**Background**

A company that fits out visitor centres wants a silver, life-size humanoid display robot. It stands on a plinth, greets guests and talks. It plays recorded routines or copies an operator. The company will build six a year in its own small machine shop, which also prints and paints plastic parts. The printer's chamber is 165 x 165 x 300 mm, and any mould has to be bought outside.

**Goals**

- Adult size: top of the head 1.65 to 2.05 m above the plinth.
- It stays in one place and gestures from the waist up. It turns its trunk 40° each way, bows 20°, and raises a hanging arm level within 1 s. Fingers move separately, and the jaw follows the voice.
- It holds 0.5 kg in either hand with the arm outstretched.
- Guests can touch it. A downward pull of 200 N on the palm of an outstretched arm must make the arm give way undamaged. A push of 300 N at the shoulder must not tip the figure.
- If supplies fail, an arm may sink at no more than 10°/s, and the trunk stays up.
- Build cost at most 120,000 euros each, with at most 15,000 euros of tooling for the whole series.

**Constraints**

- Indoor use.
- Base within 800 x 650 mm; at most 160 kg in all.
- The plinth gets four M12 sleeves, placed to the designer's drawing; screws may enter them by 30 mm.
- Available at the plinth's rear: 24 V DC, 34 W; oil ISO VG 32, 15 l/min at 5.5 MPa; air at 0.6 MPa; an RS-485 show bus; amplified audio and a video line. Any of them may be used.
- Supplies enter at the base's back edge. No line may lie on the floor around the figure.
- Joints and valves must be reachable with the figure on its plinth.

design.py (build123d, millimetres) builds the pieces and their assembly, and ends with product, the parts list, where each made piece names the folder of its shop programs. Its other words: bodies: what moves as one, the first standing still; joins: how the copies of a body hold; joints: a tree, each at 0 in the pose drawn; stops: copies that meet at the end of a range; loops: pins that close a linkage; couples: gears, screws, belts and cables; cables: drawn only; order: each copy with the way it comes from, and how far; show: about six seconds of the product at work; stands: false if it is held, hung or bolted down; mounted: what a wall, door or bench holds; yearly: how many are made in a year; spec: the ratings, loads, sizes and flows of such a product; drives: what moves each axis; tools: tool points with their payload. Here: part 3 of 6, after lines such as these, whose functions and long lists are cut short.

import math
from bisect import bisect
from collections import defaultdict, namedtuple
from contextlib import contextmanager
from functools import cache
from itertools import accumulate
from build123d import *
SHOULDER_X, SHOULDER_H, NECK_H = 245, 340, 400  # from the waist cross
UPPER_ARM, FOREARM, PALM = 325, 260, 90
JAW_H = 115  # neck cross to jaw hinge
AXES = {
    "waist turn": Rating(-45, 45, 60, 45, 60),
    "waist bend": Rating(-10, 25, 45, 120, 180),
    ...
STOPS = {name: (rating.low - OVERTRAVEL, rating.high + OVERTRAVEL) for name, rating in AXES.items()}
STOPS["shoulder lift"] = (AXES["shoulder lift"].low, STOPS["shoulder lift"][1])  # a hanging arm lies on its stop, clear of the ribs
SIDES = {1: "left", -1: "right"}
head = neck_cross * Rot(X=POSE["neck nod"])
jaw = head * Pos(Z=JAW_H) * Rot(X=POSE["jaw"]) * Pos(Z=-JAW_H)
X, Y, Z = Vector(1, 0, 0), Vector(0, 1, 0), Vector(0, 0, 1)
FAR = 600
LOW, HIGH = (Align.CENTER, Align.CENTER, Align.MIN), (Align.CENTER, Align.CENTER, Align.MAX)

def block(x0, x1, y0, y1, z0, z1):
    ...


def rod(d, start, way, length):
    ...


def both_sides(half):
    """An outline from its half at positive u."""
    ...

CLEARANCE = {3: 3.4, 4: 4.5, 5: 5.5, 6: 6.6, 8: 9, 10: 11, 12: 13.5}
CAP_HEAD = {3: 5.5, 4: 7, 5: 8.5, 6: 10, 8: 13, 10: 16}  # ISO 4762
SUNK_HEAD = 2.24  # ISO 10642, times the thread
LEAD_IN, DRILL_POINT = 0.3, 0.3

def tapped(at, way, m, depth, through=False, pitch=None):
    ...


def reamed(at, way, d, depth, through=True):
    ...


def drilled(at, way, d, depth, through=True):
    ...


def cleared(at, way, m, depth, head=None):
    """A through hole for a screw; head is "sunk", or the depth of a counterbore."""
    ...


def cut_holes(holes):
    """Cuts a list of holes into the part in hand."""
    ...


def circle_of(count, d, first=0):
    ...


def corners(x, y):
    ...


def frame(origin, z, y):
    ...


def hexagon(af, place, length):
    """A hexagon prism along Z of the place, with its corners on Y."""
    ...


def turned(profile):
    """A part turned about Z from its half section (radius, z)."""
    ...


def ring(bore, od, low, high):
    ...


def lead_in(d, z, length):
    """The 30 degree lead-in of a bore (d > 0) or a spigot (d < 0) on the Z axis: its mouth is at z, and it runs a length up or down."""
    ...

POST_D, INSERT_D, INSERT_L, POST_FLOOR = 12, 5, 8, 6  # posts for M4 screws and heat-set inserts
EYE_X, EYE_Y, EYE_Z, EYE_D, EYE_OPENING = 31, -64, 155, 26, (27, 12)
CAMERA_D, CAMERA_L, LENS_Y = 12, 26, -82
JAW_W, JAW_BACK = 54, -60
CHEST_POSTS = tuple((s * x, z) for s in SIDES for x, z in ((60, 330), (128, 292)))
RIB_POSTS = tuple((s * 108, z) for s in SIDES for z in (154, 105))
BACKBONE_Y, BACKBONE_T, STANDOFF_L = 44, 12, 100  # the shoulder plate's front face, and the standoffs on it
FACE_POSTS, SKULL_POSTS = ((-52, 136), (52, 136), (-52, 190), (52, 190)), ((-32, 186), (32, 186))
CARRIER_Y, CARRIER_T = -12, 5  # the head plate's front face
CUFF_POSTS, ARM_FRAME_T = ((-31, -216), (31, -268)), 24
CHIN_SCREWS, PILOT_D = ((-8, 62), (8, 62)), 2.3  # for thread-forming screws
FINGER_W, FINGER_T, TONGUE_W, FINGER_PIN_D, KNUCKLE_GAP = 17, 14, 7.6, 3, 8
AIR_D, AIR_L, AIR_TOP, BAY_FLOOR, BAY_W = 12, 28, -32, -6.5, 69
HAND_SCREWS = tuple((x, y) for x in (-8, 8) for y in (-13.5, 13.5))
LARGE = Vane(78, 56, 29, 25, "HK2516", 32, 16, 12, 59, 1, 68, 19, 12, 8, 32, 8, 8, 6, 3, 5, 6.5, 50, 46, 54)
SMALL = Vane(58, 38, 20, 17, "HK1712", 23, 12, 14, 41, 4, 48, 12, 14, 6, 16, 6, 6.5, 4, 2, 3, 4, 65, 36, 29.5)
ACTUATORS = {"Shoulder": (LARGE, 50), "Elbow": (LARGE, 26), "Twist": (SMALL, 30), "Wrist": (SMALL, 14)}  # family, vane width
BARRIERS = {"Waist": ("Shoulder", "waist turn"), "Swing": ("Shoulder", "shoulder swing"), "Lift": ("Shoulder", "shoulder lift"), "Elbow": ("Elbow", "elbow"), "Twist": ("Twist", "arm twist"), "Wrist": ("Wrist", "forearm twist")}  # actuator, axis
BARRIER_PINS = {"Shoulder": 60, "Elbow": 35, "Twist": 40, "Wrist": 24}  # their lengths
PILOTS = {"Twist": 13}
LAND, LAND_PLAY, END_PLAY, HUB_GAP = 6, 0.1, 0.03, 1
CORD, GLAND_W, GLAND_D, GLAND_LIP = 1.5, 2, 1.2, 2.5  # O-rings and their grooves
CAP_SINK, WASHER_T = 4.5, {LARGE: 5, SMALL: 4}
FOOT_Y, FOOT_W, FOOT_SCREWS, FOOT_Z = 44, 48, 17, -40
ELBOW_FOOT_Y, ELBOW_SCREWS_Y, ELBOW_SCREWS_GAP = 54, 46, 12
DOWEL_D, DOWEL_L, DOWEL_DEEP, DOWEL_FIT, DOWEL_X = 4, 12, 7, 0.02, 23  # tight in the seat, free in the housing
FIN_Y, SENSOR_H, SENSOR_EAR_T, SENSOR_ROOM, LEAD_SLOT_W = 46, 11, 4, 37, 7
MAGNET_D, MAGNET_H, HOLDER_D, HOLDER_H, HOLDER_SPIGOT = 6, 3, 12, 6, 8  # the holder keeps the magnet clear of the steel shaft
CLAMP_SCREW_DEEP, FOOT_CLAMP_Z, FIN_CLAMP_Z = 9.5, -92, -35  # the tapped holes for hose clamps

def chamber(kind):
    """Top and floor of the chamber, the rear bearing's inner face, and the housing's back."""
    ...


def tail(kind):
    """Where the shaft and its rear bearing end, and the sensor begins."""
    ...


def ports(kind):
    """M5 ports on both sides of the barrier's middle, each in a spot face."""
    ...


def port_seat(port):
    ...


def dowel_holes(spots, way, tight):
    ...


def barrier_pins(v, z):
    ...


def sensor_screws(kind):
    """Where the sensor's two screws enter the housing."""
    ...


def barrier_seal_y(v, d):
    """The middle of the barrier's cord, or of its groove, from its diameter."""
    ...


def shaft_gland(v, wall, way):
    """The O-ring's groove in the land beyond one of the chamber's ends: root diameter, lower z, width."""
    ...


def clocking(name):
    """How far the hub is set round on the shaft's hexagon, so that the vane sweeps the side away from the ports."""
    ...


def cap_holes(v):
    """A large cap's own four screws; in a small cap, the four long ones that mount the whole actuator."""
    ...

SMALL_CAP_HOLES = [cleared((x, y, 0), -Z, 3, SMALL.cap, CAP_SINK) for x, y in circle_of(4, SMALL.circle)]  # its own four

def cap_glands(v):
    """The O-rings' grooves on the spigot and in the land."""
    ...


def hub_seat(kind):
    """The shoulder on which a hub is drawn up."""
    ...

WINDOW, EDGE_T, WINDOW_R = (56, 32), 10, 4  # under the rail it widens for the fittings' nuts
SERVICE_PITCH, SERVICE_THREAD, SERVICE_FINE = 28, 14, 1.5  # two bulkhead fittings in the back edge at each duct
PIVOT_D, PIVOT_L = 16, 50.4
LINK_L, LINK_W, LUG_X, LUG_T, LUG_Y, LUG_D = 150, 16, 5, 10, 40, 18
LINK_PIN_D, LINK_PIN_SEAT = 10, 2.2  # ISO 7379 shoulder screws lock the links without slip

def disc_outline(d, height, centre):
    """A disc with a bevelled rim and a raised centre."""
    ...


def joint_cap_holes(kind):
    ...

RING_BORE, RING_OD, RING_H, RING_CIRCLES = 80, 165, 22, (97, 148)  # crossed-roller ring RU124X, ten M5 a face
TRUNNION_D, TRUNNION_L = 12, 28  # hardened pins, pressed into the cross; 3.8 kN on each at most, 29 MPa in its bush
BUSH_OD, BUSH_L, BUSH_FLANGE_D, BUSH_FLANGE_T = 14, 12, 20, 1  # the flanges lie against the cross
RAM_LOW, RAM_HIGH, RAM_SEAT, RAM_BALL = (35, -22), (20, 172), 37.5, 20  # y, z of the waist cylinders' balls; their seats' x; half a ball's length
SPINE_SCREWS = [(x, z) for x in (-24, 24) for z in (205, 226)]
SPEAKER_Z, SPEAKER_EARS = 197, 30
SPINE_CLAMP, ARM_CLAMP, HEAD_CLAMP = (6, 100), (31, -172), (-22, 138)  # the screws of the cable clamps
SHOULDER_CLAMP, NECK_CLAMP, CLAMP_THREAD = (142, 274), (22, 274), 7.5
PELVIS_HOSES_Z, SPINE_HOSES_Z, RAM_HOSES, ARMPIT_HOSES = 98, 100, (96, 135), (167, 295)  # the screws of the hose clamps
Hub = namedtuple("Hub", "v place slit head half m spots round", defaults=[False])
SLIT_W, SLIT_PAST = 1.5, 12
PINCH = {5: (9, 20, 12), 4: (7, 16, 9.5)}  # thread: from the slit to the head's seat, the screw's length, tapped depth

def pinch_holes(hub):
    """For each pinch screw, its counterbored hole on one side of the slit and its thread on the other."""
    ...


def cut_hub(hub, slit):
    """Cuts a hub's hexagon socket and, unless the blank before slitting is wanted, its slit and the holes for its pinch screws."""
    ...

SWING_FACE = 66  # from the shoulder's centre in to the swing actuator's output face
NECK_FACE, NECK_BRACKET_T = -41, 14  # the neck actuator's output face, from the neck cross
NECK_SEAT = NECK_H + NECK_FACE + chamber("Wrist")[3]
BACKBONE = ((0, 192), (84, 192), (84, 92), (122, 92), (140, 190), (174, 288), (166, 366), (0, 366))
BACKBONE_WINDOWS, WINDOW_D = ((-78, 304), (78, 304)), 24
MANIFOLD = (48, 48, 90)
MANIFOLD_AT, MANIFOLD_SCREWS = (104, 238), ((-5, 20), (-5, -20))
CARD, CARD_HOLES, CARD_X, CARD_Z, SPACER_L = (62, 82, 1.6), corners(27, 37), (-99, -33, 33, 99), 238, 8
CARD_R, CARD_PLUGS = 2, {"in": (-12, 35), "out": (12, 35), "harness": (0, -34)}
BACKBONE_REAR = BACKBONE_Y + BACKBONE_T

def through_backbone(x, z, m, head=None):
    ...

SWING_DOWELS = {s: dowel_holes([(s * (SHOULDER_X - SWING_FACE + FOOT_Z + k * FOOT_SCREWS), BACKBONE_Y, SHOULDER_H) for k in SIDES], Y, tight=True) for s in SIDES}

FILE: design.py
BACKBONE_HOLES = [
    *(through_backbone(x, z, 8, "sunk") for x, z in SPINE_SCREWS),
    *(through_backbone(s * (SHOULDER_X - SWING_FACE + FOOT_Z + x), SHOULDER_H + z, 4) for s in SIDES for x, z in corners(FOOT_SCREWS, FOOT_SCREWS)),
    *(through_backbone(s * 12, NECK_SEAT - NECK_BRACKET_T / 2, 6) for s in SIDES),
    *(through_backbone(s * MANIFOLD_AT[0] + x, MANIFOLD_AT[1] + z, 5, "sunk") for s in SIDES for x, z in MANIFOLD_SCREWS),
    *(through_backbone(x, z, 4) for x, z in CHEST_POSTS + RIB_POSTS),
    *(tapped((centre + x, BACKBONE_REAR, CARD_Z + z), -Y, 3, 8) for centre in CARD_X for x, z in CARD_HOLES),
    *(tapped((x, BACKBONE_REAR, z), -Y, 4, BACKBONE_T, through=True) for x, z in (*both_sides([SHOULDER_CLAMP, RAM_HOSES, ARMPIT_HOSES]), NECK_CLAMP)),
    *(hole for holes in SWING_DOWELS.values() for hole in holes),
]


def make_shoulder_plate():
    with BuildPart() as plate:
        with BuildSketch(Plane.XZ.offset(-BACKBONE_Y)) as outline:
            Polygon(*both_sides(BACKBONE[1:-1]), align=None)
            fillet(outline.vertices(), 6)
            with Locations(*BACKBONE_WINDOWS):
                Circle(WINDOW_D / 2, mode=Mode.SUBTRACT)
        extrude(amount=BACKBONE_T, dir=Y)
        cut_holes(BACKBONE_HOLES)
    return plate.part


def seat_dowels(z, way):
    """The holes for the two dowels that place a small actuator and take its torque."""
    return dowel_holes([(s * DOWEL_X, 0, z) for s in SIDES], way, tight=True)


def actuator_seat(z, way, depth):
    """The holes for a small actuator's four long screws, and for its dowels."""
    return [*(tapped((x, y, z), way, 4, depth, through=True) for x, y in circle_of(4, SMALL.circle, 45)), *seat_dowels(z, way)]


NECK_BRACKET_HOLES = [*actuator_seat(0, -Z, NECK_BRACKET_T), *(tapped((s * 12, BACKBONE_Y, -NECK_BRACKET_T / 2), -Y, 6, 14) for s in SIDES)]


def make_neck_bracket():
    with BuildPart() as bracket:
        with BuildSketch():
            Circle(SMALL.od / 2)
            Rectangle(SMALL.od, BACKBONE_Y, align=(Align.CENTER, Align.MIN))
            Circle(SENSOR_ROOM / 2, mode=Mode.SUBTRACT)
        extrude(amount=-NECK_BRACKET_T)
        cut_holes(NECK_BRACKET_HOLES)
    return bracket.part


# Five servo valves, three on +X and two on -X. Pressure (1) and return (-1) galleries run the length, 22 apart on a diagonal; all branch ports face -Y.
# Every valve has its pressure port toward +Y, and a locating pin that lets it go on in no other way.
STATIONS = ((1, 30), (1, 0), (1, -30), (-1, 0), (-1, -30))
GALLERY, GALLERY_D, SUPPLY_Y, SUPPLY_Z, BRANCH_X = (7.5, 8), 9, 10, 32, 17.5
PORT_PITCH, PORT_DEEP = 1, 9  # M10x1 and M8x1 for banjo bolts DIN 7643 and plugs DIN 906
VALVE_PORT, VALVE_PORT_D, VALVE_EARS = 6.5, 3, (8, 12)  # a valve's face: A and B on its Y, pressure and return on its X
VALVE_PIN, VALVE_PIN_D, VALVE_PIN_L, PIN_HOLE = (-8, 12), 2, 2, (2.5, 3)


def station(s, z):
    """A valve's face on the manifold."""
    return frame((s * MANIFOLD[0] / 2, 0, z), s * X, s * Z)


def gallery_mouth(k):
    return Vector(k * GALLERY[0], k * GALLERY[1], -MANIFOLD[2] / 2)


def supply_mouth(k):
    return Vector(-MANIFOLD[0] / 2, k * SUPPLY_Y, SUPPLY_Z)


def branch_mouth(s, z, k):
    return Vector(s * BRANCH_X, -MANIFOLD[1] / 2, z + s * k * VALVE_PORT)


def manifold_holes():
    w, d, h = (size / 2 for size in MANIFOLD)
    holes = [tapped((x, d, z), -Y, 5, 10) for x, z in MANIFOLD_SCREWS]
    for k in SIDES:
        gallery, supply = gallery_mouth(k), supply_mouth(k)
        holes += [drilled(gallery, Z, GALLERY_D, h + SUPPLY_Z + 2, through=False), tapped(gallery, Z, 10, PORT_DEEP, pitch=PORT_PITCH)]
        holes += [drilled(supply, X, 8 - PORT_PITCH, w + gallery.X, through=False), tapped(supply, X, 8, PORT_DEEP, pitch=PORT_PITCH)]
    for s, z in STATIONS:
        face = station(s, z)
        holes.append(drilled((face * Pos(*VALVE_PIN)).position, -s * X, *PIN_HOLE, through=False))
        for k in SIDES:
            holes += [
                drilled((face * Pos(X=k * GALLERY[1])).position, -s * X, VALVE_PORT_D, w - s * k * GALLERY[0] - 2, through=False),
                drilled((face * Pos(Y=k * VALVE_PORT)).position, -s * X, VALVE_PORT_D, w - BRANCH_X, through=False),
                drilled(branch_mouth(s, z, k), Y, 4.2, d + 1, through=False),
                tapped(branch_mouth(s, z, k), Y, 5, 7),
                tapped((face * Pos(k * VALVE_EARS[0], k * VALVE_EARS[1])).position, -s * X, 3, 8),
            ]
    return holes


@cache
def make_manifold():
    with BuildPart() as manifold:
        Box(*MANIFOLD)
        cut_holes(manifold_holes())
    return manifold.part


@cache
def make_valve_card():
    with BuildPart() as card:
        with BuildSketch():
            RectangleRounded(*CARD[:2], CARD_R)
            with Locations(*CARD_HOLES):
                Circle(1.6, mode=Mode.SUBTRACT)
        extrude(amount=CARD[2])
    return card.part


# ---------------------------------------------------------------- arms
YOKE_R, LIFT_FACE = 26, 40
BOSS = (78, 13, 52)  # the round boss on each shoulder
SPACER_D, SPACER_H, SPACER_BORE = 58, 25, 20
TWIST_FACE = FOOT_Y + SPACER_H - chamber("Twist")[3]
ARM_FRAME_Y, ARM_MANIFOLD_Z = 38, -221
AIR_BLOCK, AIR_BLOCK_Z, AIR_BLOCK_EARS = (28, 18, 56), -228, ((-7, 22), (7, -22))
SUPPLY_HOSES, TWIST_HOSES_Z, ELBOW_HOSES_Z = (29, -157), -192, -260  # the screws of the hose clamps on the arm frame
ELBOW_FACE, ELBOW_HUB_R, BRACKET_Z, BRACKET_T = 33.5, 34, -46, 10
FOREARM_HUB = BRACKET_T - BRACKET_Z - chamber("Wrist")[3]
ELBOW_PLATE_D, ELBOW_PLATE_T, ELBOW_PLATE_CIRCLE = 56, 8, 44

YOKE_PINCH = [(17.5, LARGE.hub_t / 2)]
YOKE_HUBS = [Hub(LARGE, frame((HUB_GAP - SWING_FACE, 0, 0), X, Y), Y, Z, YOKE_R, 5, YOKE_PINCH, round=True), Hub(LARGE, frame((0, -LIFT_FACE - HUB_GAP, 0), -Y, -Z), X, Z, YOKE_R, 5, YOKE_PINCH, round=True)]


@cache
def make_shoulder_yoke(slit=True):
    base, front, t = HUB_GAP - SWING_FACE, -LIFT_FACE - HUB_GAP - LARGE.hub_t, LARGE.hub_t
    with BuildPart() as yoke:
        add(block(base, base + t, front, 0, -YOKE_R, YOKE_R).fuse(rod(2 * YOKE_R, (base, 0, 0), X, t)))
        add(block(base, 0, front, front + t, -YOKE_R, YOKE_R).fuse(rod(2 * YOKE_R, (0, front, 0), Y, t)))
        for hub in YOKE_HUBS:
            cut_hub(hub, slit)
    return yoke.part


def cover_recess(d, deep=WASHER_T[LARGE] + 0.5):
    """The room for a hub washer or a sensor in a round piece."""
    return [(0, deep), (d / 2, deep), (d / 2, LEAD_IN), (d / 2 + LEAD_IN, 0)]


BOSS_OUTLINE, BOSS_RECESS = disc_outline(*BOSS), cover_recess(LARGE.washer - 0.08)
BOSS_HOLES = [drilled((x, y, BOSS[1]), -Z, 6, 3, through=False) for x, y in circle_of(4, 42, 15)]  # round the rim of its raised centre


@cache
def make_shoulder_boss():
    with BuildPart() as boss:
        add(turned([*BOSS_RECESS, *BOSS_OUTLINE, (0, BOSS[1])]))
        cut_holes(BOSS_HOLES)
    return boss.part


ELBOW_PLATE_OUTLINE = [(ELBOW_PLATE_D / 2 - 0.5, 0), (ELBOW_PLATE_D / 2, 0.5), (ELBOW_PLATE_D / 2, ELBOW_PLATE_T - 1), (ELBOW_PLATE_D / 2 - 1, ELBOW_PLATE_T)]
ELBOW_PLATE_RECESS = cover_recess(LARGE.washer + 1)
ELBOW_PLATE_HOLES = [cleared((x, y, ELBOW_PLATE_T), -Z, 4, ELBOW_PLATE_T, 4) for x, y in circle_of(4, ELBOW_PLATE_CIRCLE, 22.5)]

@cache
def make_elbow_plate():
    with BuildPart() as plate:
        add(turned([*ELBOW_PLATE_RECESS, *ELBOW_PLATE_OUTLINE, (0, ELBOW_PLATE_T)]))
        cut_holes(ELBOW_PLATE_HOLES)
    return plate.part


SPACER_OUTLINE = [(SPACER_D / 2 - 1, 0), (SPACER_D / 2, 1), (SPACER_D / 2, SPACER_H - 1), (SPACER_D / 2 - 1, SPACER_H)]
SPACER_RECESS = cover_recess(SENSOR_ROOM, SENSOR_H - SMALL.recess + 1)
SPACER_DOWELS = seat_dowels(0, Z), dowel_holes([(0, s * FOOT_SCREWS, SPACER_H) for s in SIDES], -Z, tight=True)
SPACER_HOLES = [drilled((0, 0, SPACER_H), -Z, SPACER_BORE, SPACER_H), *(cleared((x, y, SPACER_H), -Z, 4, SPACER_H) for x, y in circle_of(4, SMALL.circle, 45)), *sum(SPACER_DOWELS, [])]


@cache
def make_arm_spacer():
    with BuildPart() as spacer:
        add(turned([*SPACER_RECESS, *SPACER_OUTLINE, (0, SPACER_H)]))
        cut_holes(SPACER_HOLES)
    return spacer.part


ARM_FRAME_HUB = Hub(SMALL, frame((0, 0, -TWIST_FACE - hub_seat("Twist")), -Z, Y), Y, -X, ARM_FRAME_T / 2, 5, [(s * 14, 0) for s in SIDES])
ARM_SOCKET_D = SMALL.journal + 0.02  # for the twist shaft's journal
ARM_LEG_T = ARM_FRAME_Y - FOOT_W / 2
ARM_FRAME_HOLES = [
    *(cleared((k * ELBOW_SCREWS_GAP / 2, s * ARM_FRAME_Y, ELBOW_SCREWS_Y - UPPER_ARM), -s * Y, 5, ARM_LEG_T, "sunk") for s in SIDES for k in SIDES),
    *(cleared((-x, -ARM_FRAME_Y, ARM_MANIFOLD_Z + z), Y, 5, ARM_LEG_T, "sunk") for x, z in MANIFOLD_SCREWS),
    *(tapped((x, -ARM_FRAME_Y, AIR_BLOCK_Z + z), Y, 3, 8) for x, z in AIR_BLOCK_EARS),
    *(cleared((ARM_FRAME_T / 2, y, z), -X, 4, ARM_FRAME_T) for y, z in CUFF_POSTS),
    tapped((-ARM_FRAME_T / 2, *ARM_CLAMP), X, 4, CLAMP_THREAD),
    tapped((ARM_FRAME_T / 2, *SUPPLY_HOSES), -X, 4, ARM_FRAME_T, through=True),
    *(tapped((0, ARM_FRAME_Y, z), -Y, 4, CLAMP_SCREW_DEEP) for z in (TWIST_HOSES_Z, ELBOW_HOSES_Z)),
]


@cache
def make_arm_frame(slit=True):
    top, low = -TWIST_FACE - HUB_GAP, ELBOW_SCREWS_Y - UPPER_ARM - 7
    bridge = top - PILOTS["Twist"] - SMALL.hub_t
    with BuildPart() as fork:
        with BuildSketch(Plane.YZ) as side:
            Polygon(*both_sides([(FOOT_W / 2, bridge), (FOOT_W / 2, low), (ARM_FRAME_Y, low), (ARM_FRAME_Y, top - 16), (ARM_FRAME_Y - 12, top)]), align=None)
            fillet(side.vertices().filter_by(lambda p: abs(p.Y - bridge) < 0.01), 8.5)
        extrude(amount=ARM_FRAME_T / 2, both=True)
        add([rod(ARM_SOCKET_D, (0, 0, top), -Z, PILOTS["Twist"]), lead_in(ARM_SOCKET_D, top, -2 * LEAD_IN)], mode=Mode.SUBTRACT)
        cut_hub(ARM_FRAME_HUB, slit)
        cut_holes(ARM_FRAME_HOLES)
    return fork.part


ELBOW_HUB = Hub(LARGE, frame((-ELBOW_FACE - HUB_GAP, 0, 0), -X, Z), Z, Y, ELBOW_HUB_R, 5, [(27.5, LARGE.hub_t / 2)], round=True)
ELBOW_COVER = frame((-ELBOW_FACE - HUB_GAP - LARGE.hub_t, 0, 0), -X, Z)
ELBOW_BRACKET_HOLES = [*actuator_seat(BRACKET_Z - BRACKET_T, Z, BRACKET_T), *(tapped((ELBOW_COVER * Pos(h.at.X, h.at.Y)).position, X, 4, LARGE.hub_t, through=True) for h in ELBOW_PLATE_HOLES)]


@cache
def make_elbow_bracket(slit=True):
    inner, half = -ELBOW_FACE - HUB_GAP, FOOT_W / 2
    with BuildPart() as bracket:
        with BuildSketch(Plane.YZ.offset(inner)) as side:
            Circle(ELBOW_HUB_R)
            Rectangle(2 * half, BRACKET_T - BRACKET_Z, align=(Align.CENTER, Align.MAX))
            fillet(side.vertices().filter_by(lambda p: BRACKET_Z < p.Y < -1), 10.5)
        extrude(amount=-LARGE.hub_t)
        add(block(inner, SMALL.od / 2, -half, half, BRACKET_Z - BRACKET_T, BRACKET_Z))
        add(rod(SENSOR_ROOM, (0, 0, BRACKET_Z), -Z, BRACKET_T), mode=Mode.SUBTRACT)
        cut_hub(ELBOW_HUB, slit)
        cut_holes(ELBOW_BRACKET_HOLES)
    return bracket.part


# ---------------------------------------------------------------- gimbals of wrists and neck
# A fork's pins lie along Y, a yoke's along X. Two cylinders on the +X side tilt the yoke both ways.
GIMBAL = (16.6, 21.6, 11)
GIMBAL_PIN, GIMBAL_GAP, GIMBAL_EAR, FORK_HALF, FORK_SLOT_R = 5, 0.2, 5, 7, 3.2
FORK_IN, YOKE_IN = GIMBAL[1] / 2 + GIMBAL_GAP, GIMBAL[0] / 2 + GIMBAL_GAP
FORK_OUT, YOKE_HALF = FORK_IN + GIMBAL_EAR, 8.5
FORK_WEB, WEB_Z, FOREARM_BACK = 3, 24, 11.5  # a web ties the prongs into a channel from this height up; on the forearm it stands back from the hub's washer
LEVER, FORK_BALL, SMALL_BALL = 25, (20, 140), 8  # x of the yoke's balls; x, z of the fork's; half a ball's length
BALL_SEAT, BALL_SPIGOT = (7, 1.5), (6.9, 1.2)  # each ball has a shoulder, and a spigot in a counterbore; one M5 bolt clamps both of a yoke's
FOREARM_HOSES_Z, HEAD_HOSES_Z = 95, 44  # the bolt of the hose clamp on a fork's web
YOKE_OUT, KNOCK_OUT_D = YOKE_IN + GIMBAL_EAR, 3  # a drift drives the long pin out through the lever
HAND_BASE, NECK_BASE = (19, -22, -17), (17, NECK_FACE + HUB_GAP, NECK_FACE + HUB_GAP + SMALL.hub_t)  # half width, underside, top
HEAD_FORK_Z, HEAD_SCREWS = (135, 170), [(x, z) for x in (-10, 10) for z in (151, 164)]
GIMBAL_HOLES = [reamed((GIMBAL[0] / 2, 0, 0), -X, GIMBAL_PIN + 0.03, GIMBAL[0]), reamed((0, GIMBAL[1] / 2, 0), -Y, GIMBAL_PIN + 0.03, GIMBAL[1])]


@cache
def make_gimbal_cross():
    with BuildPart() as cross:
        Box(*GIMBAL)
        cut_holes(GIMBAL_HOLES)
    return cross.part


FORK_HOLES = [hole for s in SIDES for hole in (reamed((0, s * FORK_OUT, 0), -s * Y, GIMBAL_PIN - 0.02, GIMBAL_EAR), tapped((FORK_BALL[0], s * FORK_OUT, FORK_BALL[1]), -s * Y, 5, FORK_OUT - SLIT_W / 2)._replace(head=BALL_SEAT))]
FORK_TOP = FOREARM - FOREARM_HUB - HUB_GAP
SMALL_PINCH = [(11, SMALL.hub_t / 2)]
FORK_HUB = Hub(SMALL, frame((0, 0, FORK_TOP), -Z, Y), X, Y, FORK_OUT, 4, SMALL_PINCH)
FOREARM_FORK_HOLES = [*FORK_HOLES, cleared((-FOREARM_BACK, 0, FOREARM_HOSES_Z), X, 4, FORK_WEB)]
HEAD_FORK_HOLES = [
    *FORK_HOLES,
    *(tapped((-FORK_HALF, y, z), X, 4, 10) for y, z in HEAD_SCREWS),
    *(reamed((0, s * FORK_OUT, JAW_H), -s * Y, GIMBAL_PIN - 0.02, GIMBAL_EAR) for s in SIDES),
    cleared((-FORK_HALF, 0, HEAD_HOSES_Z), X, 4, FORK_WEB),
]


def gimbal_fork(bridge, top, back, holes, hub=None, slit=True):
    x, z = FORK_BALL
    step = [(-back, WEB_Z), (-FORK_HALF, WEB_Z - 14)] if back > FORK_HALF else []
    with BuildPart() as fork:
        with BuildSketch(Plane.XZ) as side:
            Polygon((-FORK_HALF, 0), (FORK_HALF, 0), (FORK_HALF, z - 24), (x + 5, z - 5), (x + 5, top), (-back, top), *step, align=None)
            Circle(FORK_HALF)
            fillet(side.vertices().filter_by(lambda p: abs(p.Y - z + 24) < 0.01 or abs(p.Y - WEB_Z + 14) < 0.01), 8.5)
        extrude(amount=FORK_OUT, both=True)
        for floor, end in ((FORK_WEB - back, bridge), (-back, WEB_Z)):
            with BuildSketch(Plane.YZ.offset(floor)):
                with Locations((0, end)):
                    RectangleRounded(2 * FORK_IN, FAR, FORK_SLOT_R, align=(Align.CENTER, Align.MAX))
            extrude(amount=FAR, mode=Mode.SUBTRACT)
        if hub:
            cut_hub(hub, slit)
        cut_holes(holes)
    return fork.part


@cache
def make_forearm_fork(slit=True):
    return gimbal_fork(FORK_TOP - SMALL.hub_t, FORK_TOP, FOREARM_BACK, FOREARM_FORK_HOLES, FORK_HUB, slit)


def make_head_fork():
    return gimbal_fork(*HEAD_FORK_Z, FORK_HALF, HEAD_FORK_HOLES)


YOKE_HOLES = [
    reamed((-YOKE_OUT, 0, 0), X, GIMBAL_PIN - 0.02, 2 * YOKE_OUT + 1.5),
    drilled((LEVER + 5, 0, 0), -X, KNOCK_OUT_D, LEVER + 5 - YOKE_OUT),
    *(cleared((LEVER, s * YOKE_HALF, 0), -s * Y, 5, YOKE_HALF)._replace(head=BALL_SEAT) for s in SIDES),
]
HAND_YOKE_HOLES = [*YOKE_HOLES, *(cleared((x, y, HAND_BASE[2]), -Z, 4, HAND_BASE[2] - HAND_BASE[1], "sunk") for x, y in HAND_SCREWS)]
NECK_YOKE_HUB = Hub(SMALL, frame((0, 0, NECK_FACE + HUB_GAP), Z, X), Y, -X, YOKE_OUT, 4, SMALL_PINCH)


def gimbal_yoke(base, holes, hub=None, slit=True):
    half, low, high = base
    with BuildPart() as yoke:
        add(block(-YOKE_OUT, YOKE_OUT, -half, half, low, high))
        with BuildSketch(Plane.XZ) as side:
            Polygon((-YOKE_OUT, low), (YOKE_OUT, low), (LEVER + 5, -4), (LEVER + 5, 5.5), (-YOKE_OUT, 5.5), align=None)
            fillet(side.vertices().filter_by(lambda p: p.X > LEVER), 3)
            Rectangle(2 * YOKE_IN, -2 * high, mode=Mode.SUBTRACT)
        extrude(amount=YOKE_HALF, both=True)
        if hub:
            cut_hub(hub, slit)
        cut_holes(holes)
    return yoke.part


@cache
def make_hand_yoke():
    return gimbal_yoke(HAND_BASE, HAND_YOKE_HOLES)


def make_neck_yoke(slit=True):
    return gimbal_yoke(NECK_BASE, YOKE_HOLES, NECK_YOKE_HUB, slit)


# ---------------------------------------------------------------- head mechanism
CARRIER = (120, 128, 204)
SERVO, SERVO_Z, SERVO_AXIS, SERVO_SCREWS, HORN = (28, 26, 34), 187, (-26, 180), ((-8, 178), (8, 197)), 20
JAW_ARM_X, JAW_ARM_T, JAW_CRANK, PUSHROD_T = 17, 7, (-40, 108), 3
CARRIER_HOLES = [
    *(cleared((x, CARRIER_Y, z), Y, 4, CARRIER_T, "sunk") for x, z in HEAD_SCREWS),
    *(cleared((x, CARRIER_Y, z), Y, 4, CARRIER_T) for x, z in FACE_POSTS),
    *(cleared((x, CARRIER_Y, z), Y, 3, CARRIER_T) for x, z in SERVO_SCREWS),
    *(tapped((x, CARRIER_Y, z), Y, 4, CARRIER_T, through=True) for x, z in (*SKULL_POSTS, HEAD_CLAMP)),
]


def make_head_plate():
    width, low, high = CARRIER
    with BuildPart() as plate:
        with BuildSketch(Plane.XZ.offset(-CARRIER_Y)):
            with Locations((0, (low + high) / 2)):
                RectangleRounded(width, high - low, 6)
        extrude(amount=CARRIER_T, dir=Y)
        cut_holes(CARRIER_HOLES)
    return plate.part


def make_jaw_lever():
    """Two arms on the hinge pin, and a bridge that carries the chin and shades the mouth."""
    y, z = JAW_CRANK
    with BuildPart() as lever:
        with BuildSketch(Plane.YZ.offset(JAW_ARM_X)):
            Polygon((JAW_BACK, 70), (JAW_BACK + 6, 70), (y + 10, z - 12), (3, JAW_H - 6), (0, JAW_H + 7), (y - 6, z + 6), (JAW_BACK, 98), align=None)
            with Locations((0, JAW_H)):
                Circle(7)
        extrude(amount=JAW_ARM_T)
        add(rod(10, (FORK_OUT + 0.35, 0, JAW_H), X, JAW_ARM_T))
        mirror(about=Plane.YZ)
        add(rod(GIMBAL_PIN + 0.3, (-FAR / 2, 0, JAW_H), X, FAR), mode=Mode.SUBTRACT)
        add(block(-JAW_W / 2 + 1, JAW_W / 2 - 1, JAW_BACK, JAW_BACK + 4, 54, 98))
        add([rod(3.2, (x, JAW_BACK - 1, h), Y, 6) for x, h in CHIN_SCREWS], mode=Mode.SUBTRACT)
        add(rod(4, (JAW_ARM_X - 1, y, z), X, JAW_ARM_T + 2), mode=Mode.SUBTRACT)
    return lever.part


HORN_PIN = head * Pos(JAW_ARM_X + JAW_ARM_T, SERVO_AXIS[0] - HORN, SERVO_AXIS[1])
JAW_PIN = jaw * Pos(JAW_ARM_X + JAW_ARM_T, *JAW_CRANK)
PUSHROD_L = round((HORN_PIN.position - JAW_PIN.position).length, 2)
PUSHROD_HOLES = [reamed((x, 0, PUSHROD_T), -Z, 4.1, PUSHROD_T) for x in (0, PUSHROD_L)]


def make_jaw_pushrod():
    with BuildPart() as link:
        with BuildSketch():
            with Locations((PUSHROD_L / 2, 0)):
                SlotCenterToCenter(PUSHROD_L, 9)
        extrude(amount=PUSHROD_T)
        cut_holes(PUSHROD_HOLES)
    return link.part


# ---------------------------------------------------------------- bought parts
INSERTS = {3: (4, 6), 4: (INSERT_D, INSERT_L)}
SHOULDER_SCREWS = {"Large": (LINK_PIN_D - 0.04, 12, 8, 13, 16, 7), "Small": (3.98, 3.2, 3, 5, 6, 2)}  # shoulder d, l; thread d, l; head d, l
BANJOS = {"Banjo M5": (5, 9, 8, 1, 7, 2, 5), "Banjo M8": (8, 14, 10, 1, 12, 5, 7), "Banjo M10": (10, 17, 12, 1, 14, 6, 7), "Double banjo M10": (10, 17, 12, 2, 14, 6, 7)}  # thread; an eye's diameter, and its height with the seals; eyes; hexagon and its height; stud length
COUPLING = (19, 6, 12, 10, 6)  # hexagon outside the plate and its height; the nipple at each end and its length; bore
RING_SPLIT = (123, 125)  # the gap between the races
VALVE, VALVE_BASE, VALVE_D, RELIEF_T = (24, 29, 30), 5, 22, 8
VALVE_FLOWS = {"Small": 0.5, "Medium": 1.2, "Large": 2.5}  # l/min at 7 MPa; at 5.5 MPa a valve that is wide open gives, through its hoses, about 1 to 1.6 times its axis's rated speed
NUTS = {4: (7, 3.2), 5: (8, 4.7)}  # ISO 4032: across flats, height
SPEAKER = (72, 64, 28, 3)  # flange, can, depth, flange thickness
STANDOFF_AF, STUD_L = 7, 6
CLAMP_W, CLAMP_T = 10, 1.2
DN2, DN3 = 5, 6  # outside diameters of the branch hoses
HOSE_CLAMP_WALL, HOSE_CLAMP_WEB, CLAMP_SPACER = 2, 1, 10
RAISED_CLAMP_SCREW = 35
HOSE_CLAMP_H, HOSE_CLAMP_SCREW = {DN2: 9, DN3: 12, 7: 12, 10: 17}, {DN2: 16, DN3: 20, 7: 20, 10: 25}  # by its largest hose
AIR_ROD_D, AIR_ROD_OUT, AIR_EYE = 3, 4.5, (4.4, 2, 1.6)  # the eye: diameter, hole, thickness

# A cylinder with a ball at each end: barrel and rod diameter; eye diameter and width; ball, sleeve, its seat, half length and screw; barrel from, to; rod length; closed length, stroke
Ram = namedtuple("Ram", "od rod eye eye_w ball sleeve seat half screw start end length closed stroke")
RAMS = {"Waist": Ram(40, 12, 32, 10, 22, 13, 22, RAM_BALL, 8, 58, 154, 100, 173.5, 50), "Gimbal": Ram(15, 4, 17, 5, 14, 7, 10, SMALL_BALL, 5, 18, 98, 88, 113, 54)}


def with_socket(screw, m, top):
    return screw - hexagon(round(0.75 * m * 2) / 2, Pos(Z=top - 0.5 * m), m)


@cache
def cap_screw(m, length):
    r, head_r = m / 2, CAP_HEAD[m] / 2
    return with_socket(turned([(0, -length), (r, -length), (r, 0), (head_r, 0), (head_r, m), (0, m)]), m, m)


@cache
def sunk_screw(m, length):
    r, head_r = m / 2, SUNK_HEAD * m / 2
    return with_socket(turned([(0, -length), (r, -length), (r, r - head_r), (head_r, 0), (0, 0)]), 0.8 * m, 0)


@cache
def nut(m):
    af, high = NUTS[m]
    return hexagon(af, Pos(), high) - rod(m, (0, 0, 0), Z, high)


@cache
def tapping_screw():
    return turned([(0, -9.5), (1.45, -9.5), (1.45, 0), (2.75, 0), (2.75, 1.6), (1.8, 2.4), (0, 2.4)])


@cache
def shoulder_screw(kind):
    d, length, m, thread, head_d, head_l = SHOULDER_SCREWS[kind]
    return with_socket(turned([(0, -thread), (m / 2, -thread), (m / 2, 0), (d / 2, 0), (d / 2, length), (head_d / 2, length), (head_d / 2, length + head_l), (0, length + head_l)]), m - 1, length + head_l)


@cache
def insert(m):
    return ring(m, INSERTS[m][0], -INSERTS[m][1], 0)


@cache
def dowel(d, length):
    return turned([(0, 0), (0.4 * d, 0), (d / 2, 0.1 * d), (d / 2, length - 0.1 * d), (0.4 * d, length), (0, length)])


@cache
def spring_pin(length):
    """A coiled pin, a little closed by its holes."""
    r = FINGER_PIN_D / 2 + 0.03
    return turned([(0.7, 0), (r - 0.2, 0), (r, 0.9), (r, length - 0.9), (r - 0.2, length), (0.7, length)])


@cache
def needle_cup(v):
    """Its bore is the circle inside the needles."""
    bore, r = (v.journal + 0.03) / 2, v.bearing_od / 2
    return turned([(bore, 0), (r - 0.8, 0), (r, 0.8), (r, v.bearing_w - 0.8), (r - 0.8, v.bearing_w), (bore, v.bearing_w)])


@cache
def o_ring(bore):
    return Torus((bore + CORD) / 2, CORD / 2)


@cache
def barrier_seal(kind):
    v, width = ACTUATORS[kind]
    return Cylinder(v.cord / 2, width, align=LOW)


@cache
def magnet():
    return Cylinder(MAGNET_D / 2, MAGNET_H, align=LOW)


@cache
def angle_sensor(v):
    """Its face, at z = 0, enters the housing's back and shuts the rear bearing in; the lead leaves on -Y."""
    ears = [(s * v.ears / 2, 0) for s in SIDES]
    with BuildPart() as sensor:
        if v is LARGE:
            Cylinder(v.bearing_od / 2 - 0.05, v.recess, align=HIGH)
            with Locations((0, 0, -v.recess)):
                Cylinder(v.sensor / 2, SENSOR_H - v.recess, align=HIGH)
            with BuildSketch(Plane.XY.offset(-v.recess)):
                SlotCenterToCenter(v.ears, 10)
            extrude(amount=-SENSOR_EAR_T)
        else:
            Cylinder(v.sensor / 2 - 0.05, SENSOR_H, align=HIGH)
            add(block(0.1 - LEAD_SLOT_W / 2, LEAD_SLOT_W / 2 - 0.1, -v.sensor / 2 - 4, 0, 0.2 - v.recess, 0))
            with BuildSketch(Plane.XY.offset(-SENSOR_EAR_T)):
                with Locations(*((x * 1.2, y) for x, y in ears)):
                    SlotCenterToCenter(v.ears / 5, CAP_HEAD[3] + 1)
            extrude(amount=-SENSOR_H, mode=Mode.SUBTRACT)
        with Locations(*ears):
            Cylinder(CLEARANCE[3] / 2, SENSOR_H, align=HIGH, mode=Mode.SUBTRACT)
        Cylinder(v.journal / 2 + 0.5, HOLDER_H + 1, align=HIGH, mode=Mode.SUBTRACT)
    return sensor.part


@cache
def banjo(name):
    m, d, eye_h, eyes, af, head_h, stud = BANJOS[name]
    return turned([(0, -stud), (m / 2, -stud), (m / 2, 0), (d / 2, 0), (d / 2, eyes * eye_h), (0, eyes * eye_h)]) + hexagon(af, Pos(Z=eyes * eye_h), head_h)


@cache
def gallery_plug():
    return with_socket(Cylinder(5, BANJOS["Banjo M10"][-1], align=HIGH), 6, 0)


@cache
def coupling():
    af, high, nipple, length, bore = COUPLING
    with BuildPart() as fitting:
        add([rod(nipple, (0, 0, -high - length), Z, high + EDGE_T + 2 * length), hexagon(af, Pos(Z=-high), high), rod(SERVICE_THREAD, (0, 0, 0), Z, EDGE_T)])
        Cylinder(bore / 2, FAR, mode=Mode.SUBTRACT)
    return fitting.part


RING_HOLES = {
    True: [tapped((x, y, RING_H), -Z, 5, RING_H, through=True) for x, y in circle_of(10, RING_CIRCLES[0])],
    False: [cleared((x, y, RING_H), -Z, 5, RING_H, 5.5) for x, y in circle_of(10, RING_CIRCLES[1])],
}


def roller_ring(inner):
    with BuildPart() as race:
        add(ring(*((RING_BORE, RING_SPLIT[0]) if inner else (RING_SPLIT[1], RING_OD)), 0, RING_H))
        cut_holes(RING_HOLES[inner])
    return race.part


@cache
def waist_bush():
    bore, r, flange = TRUNNION_D / 2 + 0.03, BUSH_OD / 2 + 0.02, BUSH_FLANGE_D / 2
    return turned([(bore, 0), (flange, 0), (flange, BUSH_FLANGE_T), (r, BUSH_FLANGE_T), (r, BUSH_L - 0.8), (r - LEAD_IN, BUSH_L), (bore, BUSH_L)])


@cache
def trunnion():
    with BuildPart() as pin:
        add(dowel(TRUNNION_D, TRUNNION_L))
        cut_holes([tapped((0, 0, TRUNNION_L), -Z, 6, 12)])
    return pin.part


def rod_end(r, shank):
    """An eye round a ball at the origin, on the given shank."""
    with BuildPart() as end:
        add([rod(r.eye, (0, -r.eye_w / 2, 0), Y, r.eye_w), shank])
        Sphere(r.ball / 2 + 0.03, rotation=(90, 0, 0), mode=Mode.SUBTRACT)
    return end.part


@cache
def ram_barrel(kind):
    r = RAMS[kind]
    barrel = turned([(0, r.eye / 2 - 1), (r.eye_w / 2 - 0.1, r.eye / 2 - 1), (r.eye_w / 2 - 0.1, r.start - r.od / 2), (r.od / 2, r.start), (r.od / 2, r.end), (r.rod / 2 + 0.03, r.end), (r.rod / 2 + 0.03, r.start + 3), (0, r.start + 3)])
    return rod_end(r, barrel)


@cache
def ram_rod(kind):
    r = RAMS[kind]
    neck = min(r.rod, r.eye_w) / 2 - 0.1
    return rod_end(r, turned([(0, -r.length), (r.rod / 2, -r.length), (r.rod / 2, -r.eye / 2 - 3), (neck, -r.eye / 2 - 1), (neck, 1 - r.eye / 2), (0, 1 - r.eye / 2)]))


@cache
def ram_ball(kind):
    r = RAMS[kind]
    with BuildPart() as ball:
        Sphere(r.ball / 2)
        add(turned([(0, -r.half), (r.seat / 2, -r.half), (r.seat / 2, 0.5 - r.half), (r.sleeve / 2, -r.ball / 2), (r.sleeve / 2, r.half), (0, r.half)]))
        if kind == "Gimbal":
            d, length = BALL_SPIGOT
            add(turned([(0, 0), (d / 2, 0), (d / 2, LEAD_IN - length), (d / 2 - LEAD_IN, -length), (0, -length)]).moved(Pos(Z=-r.half)))
        Cylinder(r.screw / 2 + 0.05, FAR, mode=Mode.SUBTRACT)
    return ball.part


def valve_base(height):
    """The face that a valve and its relief plate share: two screw holes, four ports and a locating pin."""
    with BuildPart() as base:
        with BuildSketch():
            RectangleRounded(*VALVE[:2], 1.5)
            with Locations(*((k * VALVE_EARS[0], k * VALVE_EARS[1]) for k in SIDES)):
                Circle(CLEARANCE[3] / 2, mode=Mode.SUBTRACT)
            with Locations(*(spot for k in SIDES for spot in ((k * GALLERY[1], 0), (0, k * VALVE_PORT)))):
                Circle(VALVE_PORT_D / 2, mode=Mode.SUBTRACT)
        extrude(amount=height)
        with Locations(VALVE_PIN):
            Cylinder(VALVE_PIN_D / 2, VALVE_PIN_L, align=HIGH)
    return base.part


@cache
def servo_valve():
    with BuildPart() as valve:
        add(valve_base(VALVE_BASE))
        with Locations((0, 0, VALVE_BASE)):
            Cylinder(VALVE_D / 2, VALVE[2] - VALVE_BASE, align=LOW)
    return valve.part


@cache
def relief_plate():
    with BuildPart() as plate:
        add(valve_base(RELIEF_T))
        cut_holes([drilled((*VALVE_PIN, RELIEF_T), -Z, *PIN_HOLE, through=False)])
    return plate.part


@cache
def air_block():
    w, d, h = AIR_BLOCK
    with BuildPart() as valves:
        Box(w, d, h, align=(Align.CENTER, Align.MAX, Align.CENTER))
        cut_holes([cleared((x, -d, z), Y, 3, d, 4) for x, z in AIR_BLOCK_EARS])
    return valves.part


@cache
def air_cylinder():
    return turned([(0, 0), (AIR_D / 2, 0), (AIR_D / 2, AIR_L), (AIR_ROD_D / 2 + 0.03, AIR_L), (AIR_ROD_D / 2 + 0.03, 3), (0, 3)])


@cache
def air_plunger():
    d, hole, t = AIR_EYE
    with BuildPart() as plunger:
        add(rod(AIR_ROD_D, (0, 0, -1.8), -Z, AIR_L + AIR_ROD_OUT - 6))
        with BuildSketch(Plane.XZ):
            Circle(d / 2)
            Circle(hole / 2, mode=Mode.SUBTRACT)
        extrude(amount=t / 2, both=True)
    return plunger.part


@cache
def card_spacer():
    return ring(3.2, 6, 0, SPACER_L)


@cache
def clamp_spacer():
    return ring(4.3, CLAMP_W, 0, CLAMP_SPACER)


def clamp_loop(d):
    """The middle of a cable clamp's loop, from its screw."""
    return Vector(d / 2 + CLAMP_T + 4.5, 0, d / 2 + CLAMP_T)


@cache
def cable_clamp(d):
    start = clamp_loop(d) - Y * CLAMP_W / 2
    with BuildPart() as clamp:
        add([rod(d + 2 * CLAMP_T - 0.1, start, Y, CLAMP_W), block(-5, start.X, -CLAMP_W / 2, CLAMP_W / 2, 0, 2 * CLAMP_T)])
        add([rod(d, start, Y, CLAMP_W), rod(CLEARANCE[4], (0, 0, 0), Z, 2 * CLAMP_T)], mode=Mode.SUBTRACT)
    return clamp.part


def hose_lanes(sizes):
    """The middles of a hose clamp's bores, from -X to +X, with their diameters; sizes go outward from its screw, alike on both sides."""
    edges = accumulate((d + HOSE_CLAMP_WEB for d in sizes), initial=CAP_HEAD[4] / 2)
    half = [(edge + d / 2, d) for edge, d in zip(edges, sizes)]
    return [(Vector(x, 0, HOSE_CLAMP_H[max(sizes)] / 2), d) for x, d in [*((-x, d) for x, d in reversed(half)), *half]]


@cache
def hose_clamp(*sizes):
    lanes = hose_lanes(sizes)
    with BuildPart() as clamp:
        Box(2 * (lanes[-1][0].X + HOSE_CLAMP_WALL) + sizes[-1], CLAMP_W, HOSE_CLAMP_H[max(sizes)], align=LOW)
        chamfer(clamp.edges().filter_by(Axis.Y).group_by(Axis.Z)[-1], 1)
        add([rod(CLEARANCE[4], (0, 0, 0), Z, FAR), *(rod(d, middle - Y * CLAMP_W, Y, FAR) for middle, d in lanes)], mode=Mode.SUBTRACT)
    return clamp.part


@cache
def standoff():
    with BuildPart() as post:
        add([hexagon(STANDOFF_AF, Pos(), STANDOFF_L), rod(4, (0, 0, 0), -Z, STUD_L)])
        cut_holes([tapped((0, 0, STANDOFF_L), -Z, 4, 10)])
    return post.part


def loudspeaker():
    flange, can, deep, t = SPEAKER
    with BuildPart() as speaker:
        with BuildSketch():
            RectangleRounded(flange, flange, 5)
            with Locations(*((s * SPEAKER_EARS, s * SPEAKER_EARS) for s in SIDES)):
                Circle(CLEARANCE[4] / 2, mode=Mode.SUBTRACT)
        extrude(amount=t)
        add(turned([(0, t), (can / 2, t), (can / 2, deep), (can / 2 - 4, deep), (8, deep - 8), (0, deep - 6)]))
    return speaker.part


SERVO_HOLES = [tapped((x, CARRIER_Y, z), -Y, 3, 6) for x, z in SERVO_SCREWS]
HORN_FACE = JAW_ARM_X + JAW_ARM_T
HORN_HOLES = [tapped((HORN_FACE, -HORN, 0), -X, 3, 6, through=True)]


def servo_case():
    w, d, h = SERVO
    with BuildPart() as case:
        add(block(-w / 2, w / 2, CARRIER_Y - d, CARRIER_Y, SERVO_Z - h / 2, SERVO_Z + h / 2))
        add(rod(6.06, (w / 2, *SERVO_AXIS), -X, 10), mode=Mode.SUBTRACT)
        cut_holes(SERVO_HOLES)
    return case.part


def servo_horn():
    with BuildPart() as horn:
        with BuildSketch(Plane.YZ.offset(HORN_FACE)):
            with Locations((-HORN / 2, 0)):
                SlotCenterToCenter(HORN, 9)
        extrude(amount=-6)
        add(rod(6, (HORN_FACE - 6, 0, 0), -X, HORN_FACE - 6 - SERVO[0] / 2 + 9.9))
        cut_holes(HORN_HOLES)
    return horn.part


@cache
def capsule():
    return Cylinder(CAMERA_D / 2, CAMERA_L, align=HIGH)


@cache
def eye():
    return Sphere(EYE_D / 2)


# ---------------------------------------------------------------- where each copy sits, and the order of assembly
# Screws in metal go in with medium threadlocker, banjos with bonded seals and plugs with sealant; these are not drawn
places, bodies, benches = defaultdict(list), defaultdict(list), [[]]
joins, joints, stops, loops, couples, drives, tools = ([] for _ in range(7))
motors, rams, fingers = {}, {}, {}


def point(place):
    return [round(c, 4) for c in place.position]


def heading(place, way):
    return [round(c, 6) for c in (place * Pos(way)).position - place.position]


def facing(place, at, way):
    """The place at a point, with its Z along way."""
    return place * Plane(origin=at, z_dir=way).location


def copy_of(name, place, link, on=None, by=None):
    places[name].append(place)
    tag = f"{name}-{len(places[name])}"
    bodies[link].append(tag)
    if on:
        joins.append([tag, on, by])
    return tag


def bring(tags, place, way=Z, travel=150):
    benches[-1].append({"put": tags, "from": heading(place, way), "travel": travel})


def put(name, place, link, way=Z, travel=150, on=None, by=None):
    tag = copy_of(name, place, link, on, by)
    bring([tag], place, way, travel)
    return tag


@contextmanager
def built_aside(name, place, way=Z, travel=200):
    benches.append([])
    yield
    steps = benches.pop()
    benches[-1].append({"group": name, "steps": steps})
    bring([f"@{name}"], place, way, travel)


def several(name, spots, link, travel, on=None, by=None):
    """Like copies that go in side by side, each along its own -Z."""
    bring([copy_of(name, spot, link, on, by) for spot in spots], spots[0], Z, travel)


def screws(m, length, place, seats, way, link, sunk=False):
    """Screws whose heads bear on the seats and look along way."""
    several(f"{'Countersunk screw' if sunk else 'Screw'} M{m}x{length}", [facing(place, seat, way) for seat in seats], link, length + 2)


def screws_in(holes, length, place, link):
    """A screw in each of these clearance holes, which all run the same way."""
    hole = holes[0]
    m = next(m for m, d in CLEARANCE.items() if d == hole.d)
    sunk = isinstance(hole.head, float)
    deep = (hole.head - SUNK_HEAD * m) / 2 if sunk else hole.head[1] if hole.head else 0
    screws(m, length, place, [h.at + h.way * deep for h in holes], -hole.way, link, sunk)


def inserts(shell, place, seats, way, link):
    several("Insert M4", [facing(place, seat, way) for seat in seats], link, INSERT_L + 2, shell, "press")


def joint(name, on, moves, place, axis, span=None, kind="hinge"):
    joints.append({"name": name, "type": kind, "on": on, "moves": moves, "at": point(place), "axis": heading(place, axis)} | ({"range": span} if span else {}))


def axis(name, kind, angle, on, moves, place, way, by, paired=None, ends=None):
    rating = AXES[kind]
    joint(name, on, moves, place, way, [end - angle for end in ends or (rating.low, rating.high)])
    # Both cylinders of a gimbal work both its axes, together one and against each other the other; each axis names one of them
    drives.append({"joint": name, "by": by, "rated": rating.rated, "peak": rating.peak, "speed": rating.speed} | ({"with": paired} if paired else {}))


def vane_axis(name, kind, angle, on, moves, place, way, motor):
    """A hinge that a vane actuator drives from stop to stop."""
    axis(name, kind, angle, on, moves, place, way, [motor.case, motor.shaft], ends=STOPS[kind])
    stops.extend({"joint": name, "at": end, "between": [motor.vane, motor.barrier]} for end in joints[-1]["range"])


def dowels(holes, place, link, seat):
    """Two dowels, pressed half their length into a seat."""
    several(f"Dowel {DOWEL_D}x{DOWEL_L}", [facing(place, h.at + h.way * DOWEL_L / 2, -h.way) for h in holes], link, DOWEL_L, seat, "press")


def cap_seal(v):
    return math.floor(cap_glands(v)[0][0])


def seal_in(bore, gland, place, link, way):
    _, z, width = gland
    put(f"O-ring {bore}", place * Pos(Z=z + width / 2), link, way, 25)


Motor = namedtuple("Motor", "kind place link case barrier shaft vane")

def actuator(size, name, place, angle, sense, fixed, moving, way=Z):
    """A vane actuator with this size of barrier, closed and tried on the bench. Its axis stands at angle, and counts about the place's Z (sense 1) or against it (-1)."""
    kind, rating = BARRIERS[size]
    v = ACTUATORS[kind][0]
    family, bearing = "Large" if v is LARGE else "Small", f"Needle bearing {v.bearing}"
    top, floor, _, _ = chamber(kind)
    rotor, middle, rear = place * Rot(Z=sense * (angle - clocking(rating))), Pos(Z=(top + floor) / 2), Pos(Z=tail(kind))
    with built_aside(f"{name} actuator", place, way):
        case = put(f"{kind} housing", place, fixed)
        seal_in(v.journal, shaft_gland(v, floor, -1), place, fixed, -Z)
        put(bearing, place * rear, fixed, -Z, 25, case, "press")
        several(f"Dowel {v.pin}x{BARRIER_PINS[kind]}", [place * middle * Pos(at) for at in barrier_pins(v, -BARRIER_PINS[kind] / 2)], fixed, 80, case, "press")
        sector = put(f"{size} barrier", place * middle * Rot(Y=0 if sense > 0 else 180), fixed, sense * Z, 80, case, "glue")
        with built_aside(f"{name} rotor", place):
            shaft = put(f"{kind} shaft", rotor, moving)
            blade = put(f"{kind} vane", rotor * middle, moving, -Y, 20, shaft, "glue")
            put(f"{kind} vane seal", rotor * middle, moving, -Y, 20)
            put(f"{kind} seal cap", rotor * middle, moving, -Y, 20)
            holder = put("Magnet holder", rotor * rear, moving, -Z, 10, shaft, "glue")
            put("Magnet", rotor * rear * Pos(Z=-HOLDER_H), moving, -Z, 10, holder, "glue")
        put(f"{kind} barrier seal", place * Pos(0, barrier_seal_y(v, v.cord), floor), fixed, travel=100)
        with built_aside(f"{name} cap", place, travel=50):
            cap = put(f"{family} cap", place, fixed)
            for bore, gland in zip((cap_seal(v), v.journal), cap_glands(v)):
                seal_in(bore, gland, place, fixed, -Z)
            put(bearing, place * Pos(Z=-v.bearing_w), fixed, Z, 25, cap, "press")
        screws_in(cap_holes(v) if v is LARGE else SMALL_CAP_HOLES, 16, place, fixed)
        put(f"{family} angle sensor", place * rear, fixed, -Z, 25)
        screws(3, 10, place, [at - Z * SENSOR_EAR_T for at in sensor_screws(kind)], -Z, fixed)
        for port in ports(kind):
            put("Banjo M5", facing(place, port_seat(port), -port.way), fixed, travel=8)
    motors[name] = Motor(kind, place, fixed, case, sector, shaft, blade)
    return motors[name]


def fasten(motor, piece, place, hub, link):
    """Draws a piece's hub up on an actuator's shaft with a washer and a screw, and pinches it there."""
    v, face = hub.v, hub_seat(motor.kind) + hub.v.hub_t
    washer = put("Large washer" if v is LARGE else "Small washer", motor.place * Pos(Z=face), link, travel=10)
    screws(v.screw, 20 if v is LARGE else 16, motor.place, [(0, 0, face + WASHER_T[v] - 0.05)], Z, link, sunk=True)
    screws_in([clear for clear, _ in pinch_holes(hub)], PINCH[hub.m][1], place, link)
    joins.append([piece, motor.shaft, "clamp"])
    return washer


def cylinder(kind, name, fixed, foot, moving, tip, lengths, swivel):
    """A cylinder from a ball on one link to a ball on another; foot and tip have their Z along the balls' screws, of which lengths gives one or both."""
    r, run = RAMS[kind], tip.position - foot.position
    pin = Vector(heading(foot, Z)) + Vector(heading(tip, Z))
    line = frame(foot.position, run, pin - run * (pin.dot(run) / run.dot(run)))
    parts = [copy_of(f"{kind} cylinder", line, f"{name} barrel"), copy_of(f"{kind} piston rod", line * Pos(Z=run.length), f"{name} rod")]
    bring([*parts, copy_of(f"{kind} ball", foot, fixed), copy_of(f"{kind} ball", tip, moving)], Pos(), pin.normalized(), 60)
    for end, link, length in zip((foot, tip), (fixed, moving), lengths):
        screws(r.screw, length, end, [(0, 0, r.half)], Z, link)
    joints.append({"name": f"{name} swivel", "type": "ball", "on": fixed, "moves": f"{name} barrel", "at": point(foot), "axis": heading(line, Z), "range": [-swivel, swivel]})
    joint(f"{name} stroke", f"{name} barrel", f"{name} rod", line, Z, [round(r.closed + out - run.length, 1) for out in (0, r.stroke)], "slide")
    loops.append({"type": "ball", "between": [f"{name} rod", moving], "at": point(tip), "axis": heading(line, Z)})
    rams[name] = kind, line
    return parts


def gimbal(name, fork, fork_at, fork_link, cross_at, cross_link):
    """The cross and its two short pins in a fork."""
    put("Gimbal cross", cross_at, cross_link, -Z, 30)
    for s in SIDES:
        put("Dowel 5x12", facing(fork_at, (0, s * (FORK_OUT - 12), 0), s * Y), fork_link, travel=14, on=fork, by="press")


def gimbal_cylinders(name, fork_at, fork_link, yoke, yoke_at, yoke_link):
    put("Dowel 5x26", facing(yoke_at, (-YOKE_OUT, 0, 0), X), yoke_link, -Z, 28, yoke, "press")
    feet = {s: facing(fork_at, (FORK_BALL[0], s * (FORK_OUT + SMALL_BALL), FORK_BALL[1]), s * Y) for s in SIDES}
    tips = {s: facing(yoke_at, (LEVER, s * (YOKE_HALF + SMALL_BALL), 0), s * Y) for s in SIDES}
    pair = [cylinder("Gimbal", f"{name} cylinder {k}", fork_link, feet[s], yoke_link, tips[s], [30], 12) for k, s in enumerate(SIDES, 1)]
    screws(5, 55, tips[1], [(0, 0, SMALL_BALL)], Z, yoke_link)
    put("Nut M5", tips[-1] * Pos(Z=SMALL_BALL), yoke_link, travel=10)
    return pair


# The drive and the size of valve at each station
CHEST_VALVES = {
    1: {"left shoulder lift": "Large", "left shoulder swing": "Large", "waist": "Medium", "neck cylinder 2": "Small", "left waist cylinder": "Large"},
    -1: {"neck cylinder 1": "Small", "neck": "Small", "right waist cylinder": "Large", "right shoulder swing": "Large", "right shoulder lift": "Large"},
}
ARM_VALVES = {s: {f"{side} wrist cylinder 1": "Medium", f"{side} wrist cylinder 2": "Medium", f"{side} forearm twist": "Small", f"{side} arm twist": "Medium", f"{side} elbow": "Large"} for s, side in SIDES.items()}


def relieved(drive):
    """The height of the relief plate under a drive's valve; the waist's cylinders have reliefs of their own."""
    return 0 if "waist cylinder" in drive else RELIEF_T


def valve_block(name, place, link, way, galleries, valves):
    """galleries: the fittings in the mouths of the pressure and the return gallery."""
    with built_aside(f"{name} valves", place, way):
        put("Manifold", place, link)
        for k, fitting in zip(SIDES, galleries):
            put(fitting, facing(place, gallery_mouth(k), -Z), link, travel=10)
        several("Banjo M8", [facing(place, supply_mouth(k), -X) for k in SIDES], link, 10)
        several("Banjo M5", [facing(place, branch_mouth(s, z, k), -Y) for s, z in STATIONS for k in SIDES], link, 8)
        for spot, (drive, size) in zip(STATIONS, valves.items()):
            face, lift = place * station(*spot), relieved(drive)
            if lift:
                put("Relief plate", face, link, travel=10)
            put(f"{size} servo valve", face * Pos(Z=lift), link, travel=10)
            screws(3, 20 if lift else 10, face, [(k * VALVE_EARS[0], k * VALVE_EARS[1], lift + VALVE_BASE) for k in SIDES], Z, link)


def bonded(first, others, place, link):
    """A shell from its segments; others: name, the way it comes from, and the segment it is bonded to."""
    tags = {first: put(first, place, link)}
    for name, way, neighbour in others:
        tags[name] = put(name, place, link, way, 150, tags[neighbour], "glue")
    return tags


def flanks(name, neighbour, inward):
    """The two flanks of a shell; they come from its inside, as their laps do."""
    return [(f"{side.title()} {name}", inward, neighbour) for side in SIDES.values()]


# The legs are posed and locked
def lug_height(anchor, member, side, way):
    """Where a member's lug lies so that a locking link reaches it from the anchor."""
    at = (member.inverse() * anchor).position
    return at.Z + way * math.sqrt(LINK_L**2 - (at.Y - side * LUG_Y) ** 2)


def weld_lug(tube, member, side, z):
    put("Link lug", member * frame((LUG_X, side * LUG_Y, z), X, side * Y), "base", Y, 20, tube, "weld")
    return member * Pos(0, side * LUG_Y, z)


def lock(start, end):
    """A locking link between two eyes, with its first screw."""
    across = Vector(heading(start, X))
    put("Locking link", Plane(origin=start.position + across * (LUG_X - LINK_W), x_dir=end.position - start.position, z_dir=across).location, "base", -Z, 30)
    pin_link(start)


def lock_hip(start, end):
    across = Vector(heading(start, X))
    put("Hip link", Plane(origin=start.position + across * (LUG_X - LINK_W / 2), x_dir=across, z_dir=end.position - start.position).location, "base", -X, 30)
    pin_link(start)


def pin_link(eye_at):
    put("Link screw", facing(eye_at, (LUG_X + LUG_T - SHOULDER_SCREWS["Large"][1], 0, 0), X), "base", travel=28)


def pivot(place, s, outer, inner):
    put("Pivot pin", facing(place, (-PIVOT_L / 2, 0, 0), X), "base", s * Z, 60)
    for kind, way in ((outer, s * X), (inner, -s * X)):
        disc = facing(place, way * PIVOT_L / 2, way)
        put(f"{kind} disc", disc, "base", travel=10)
        screws_in(joint_cap_holes(kind), {"Hip": 30, "Knee": 50, "Ankle": 30}[kind], disc, "base")
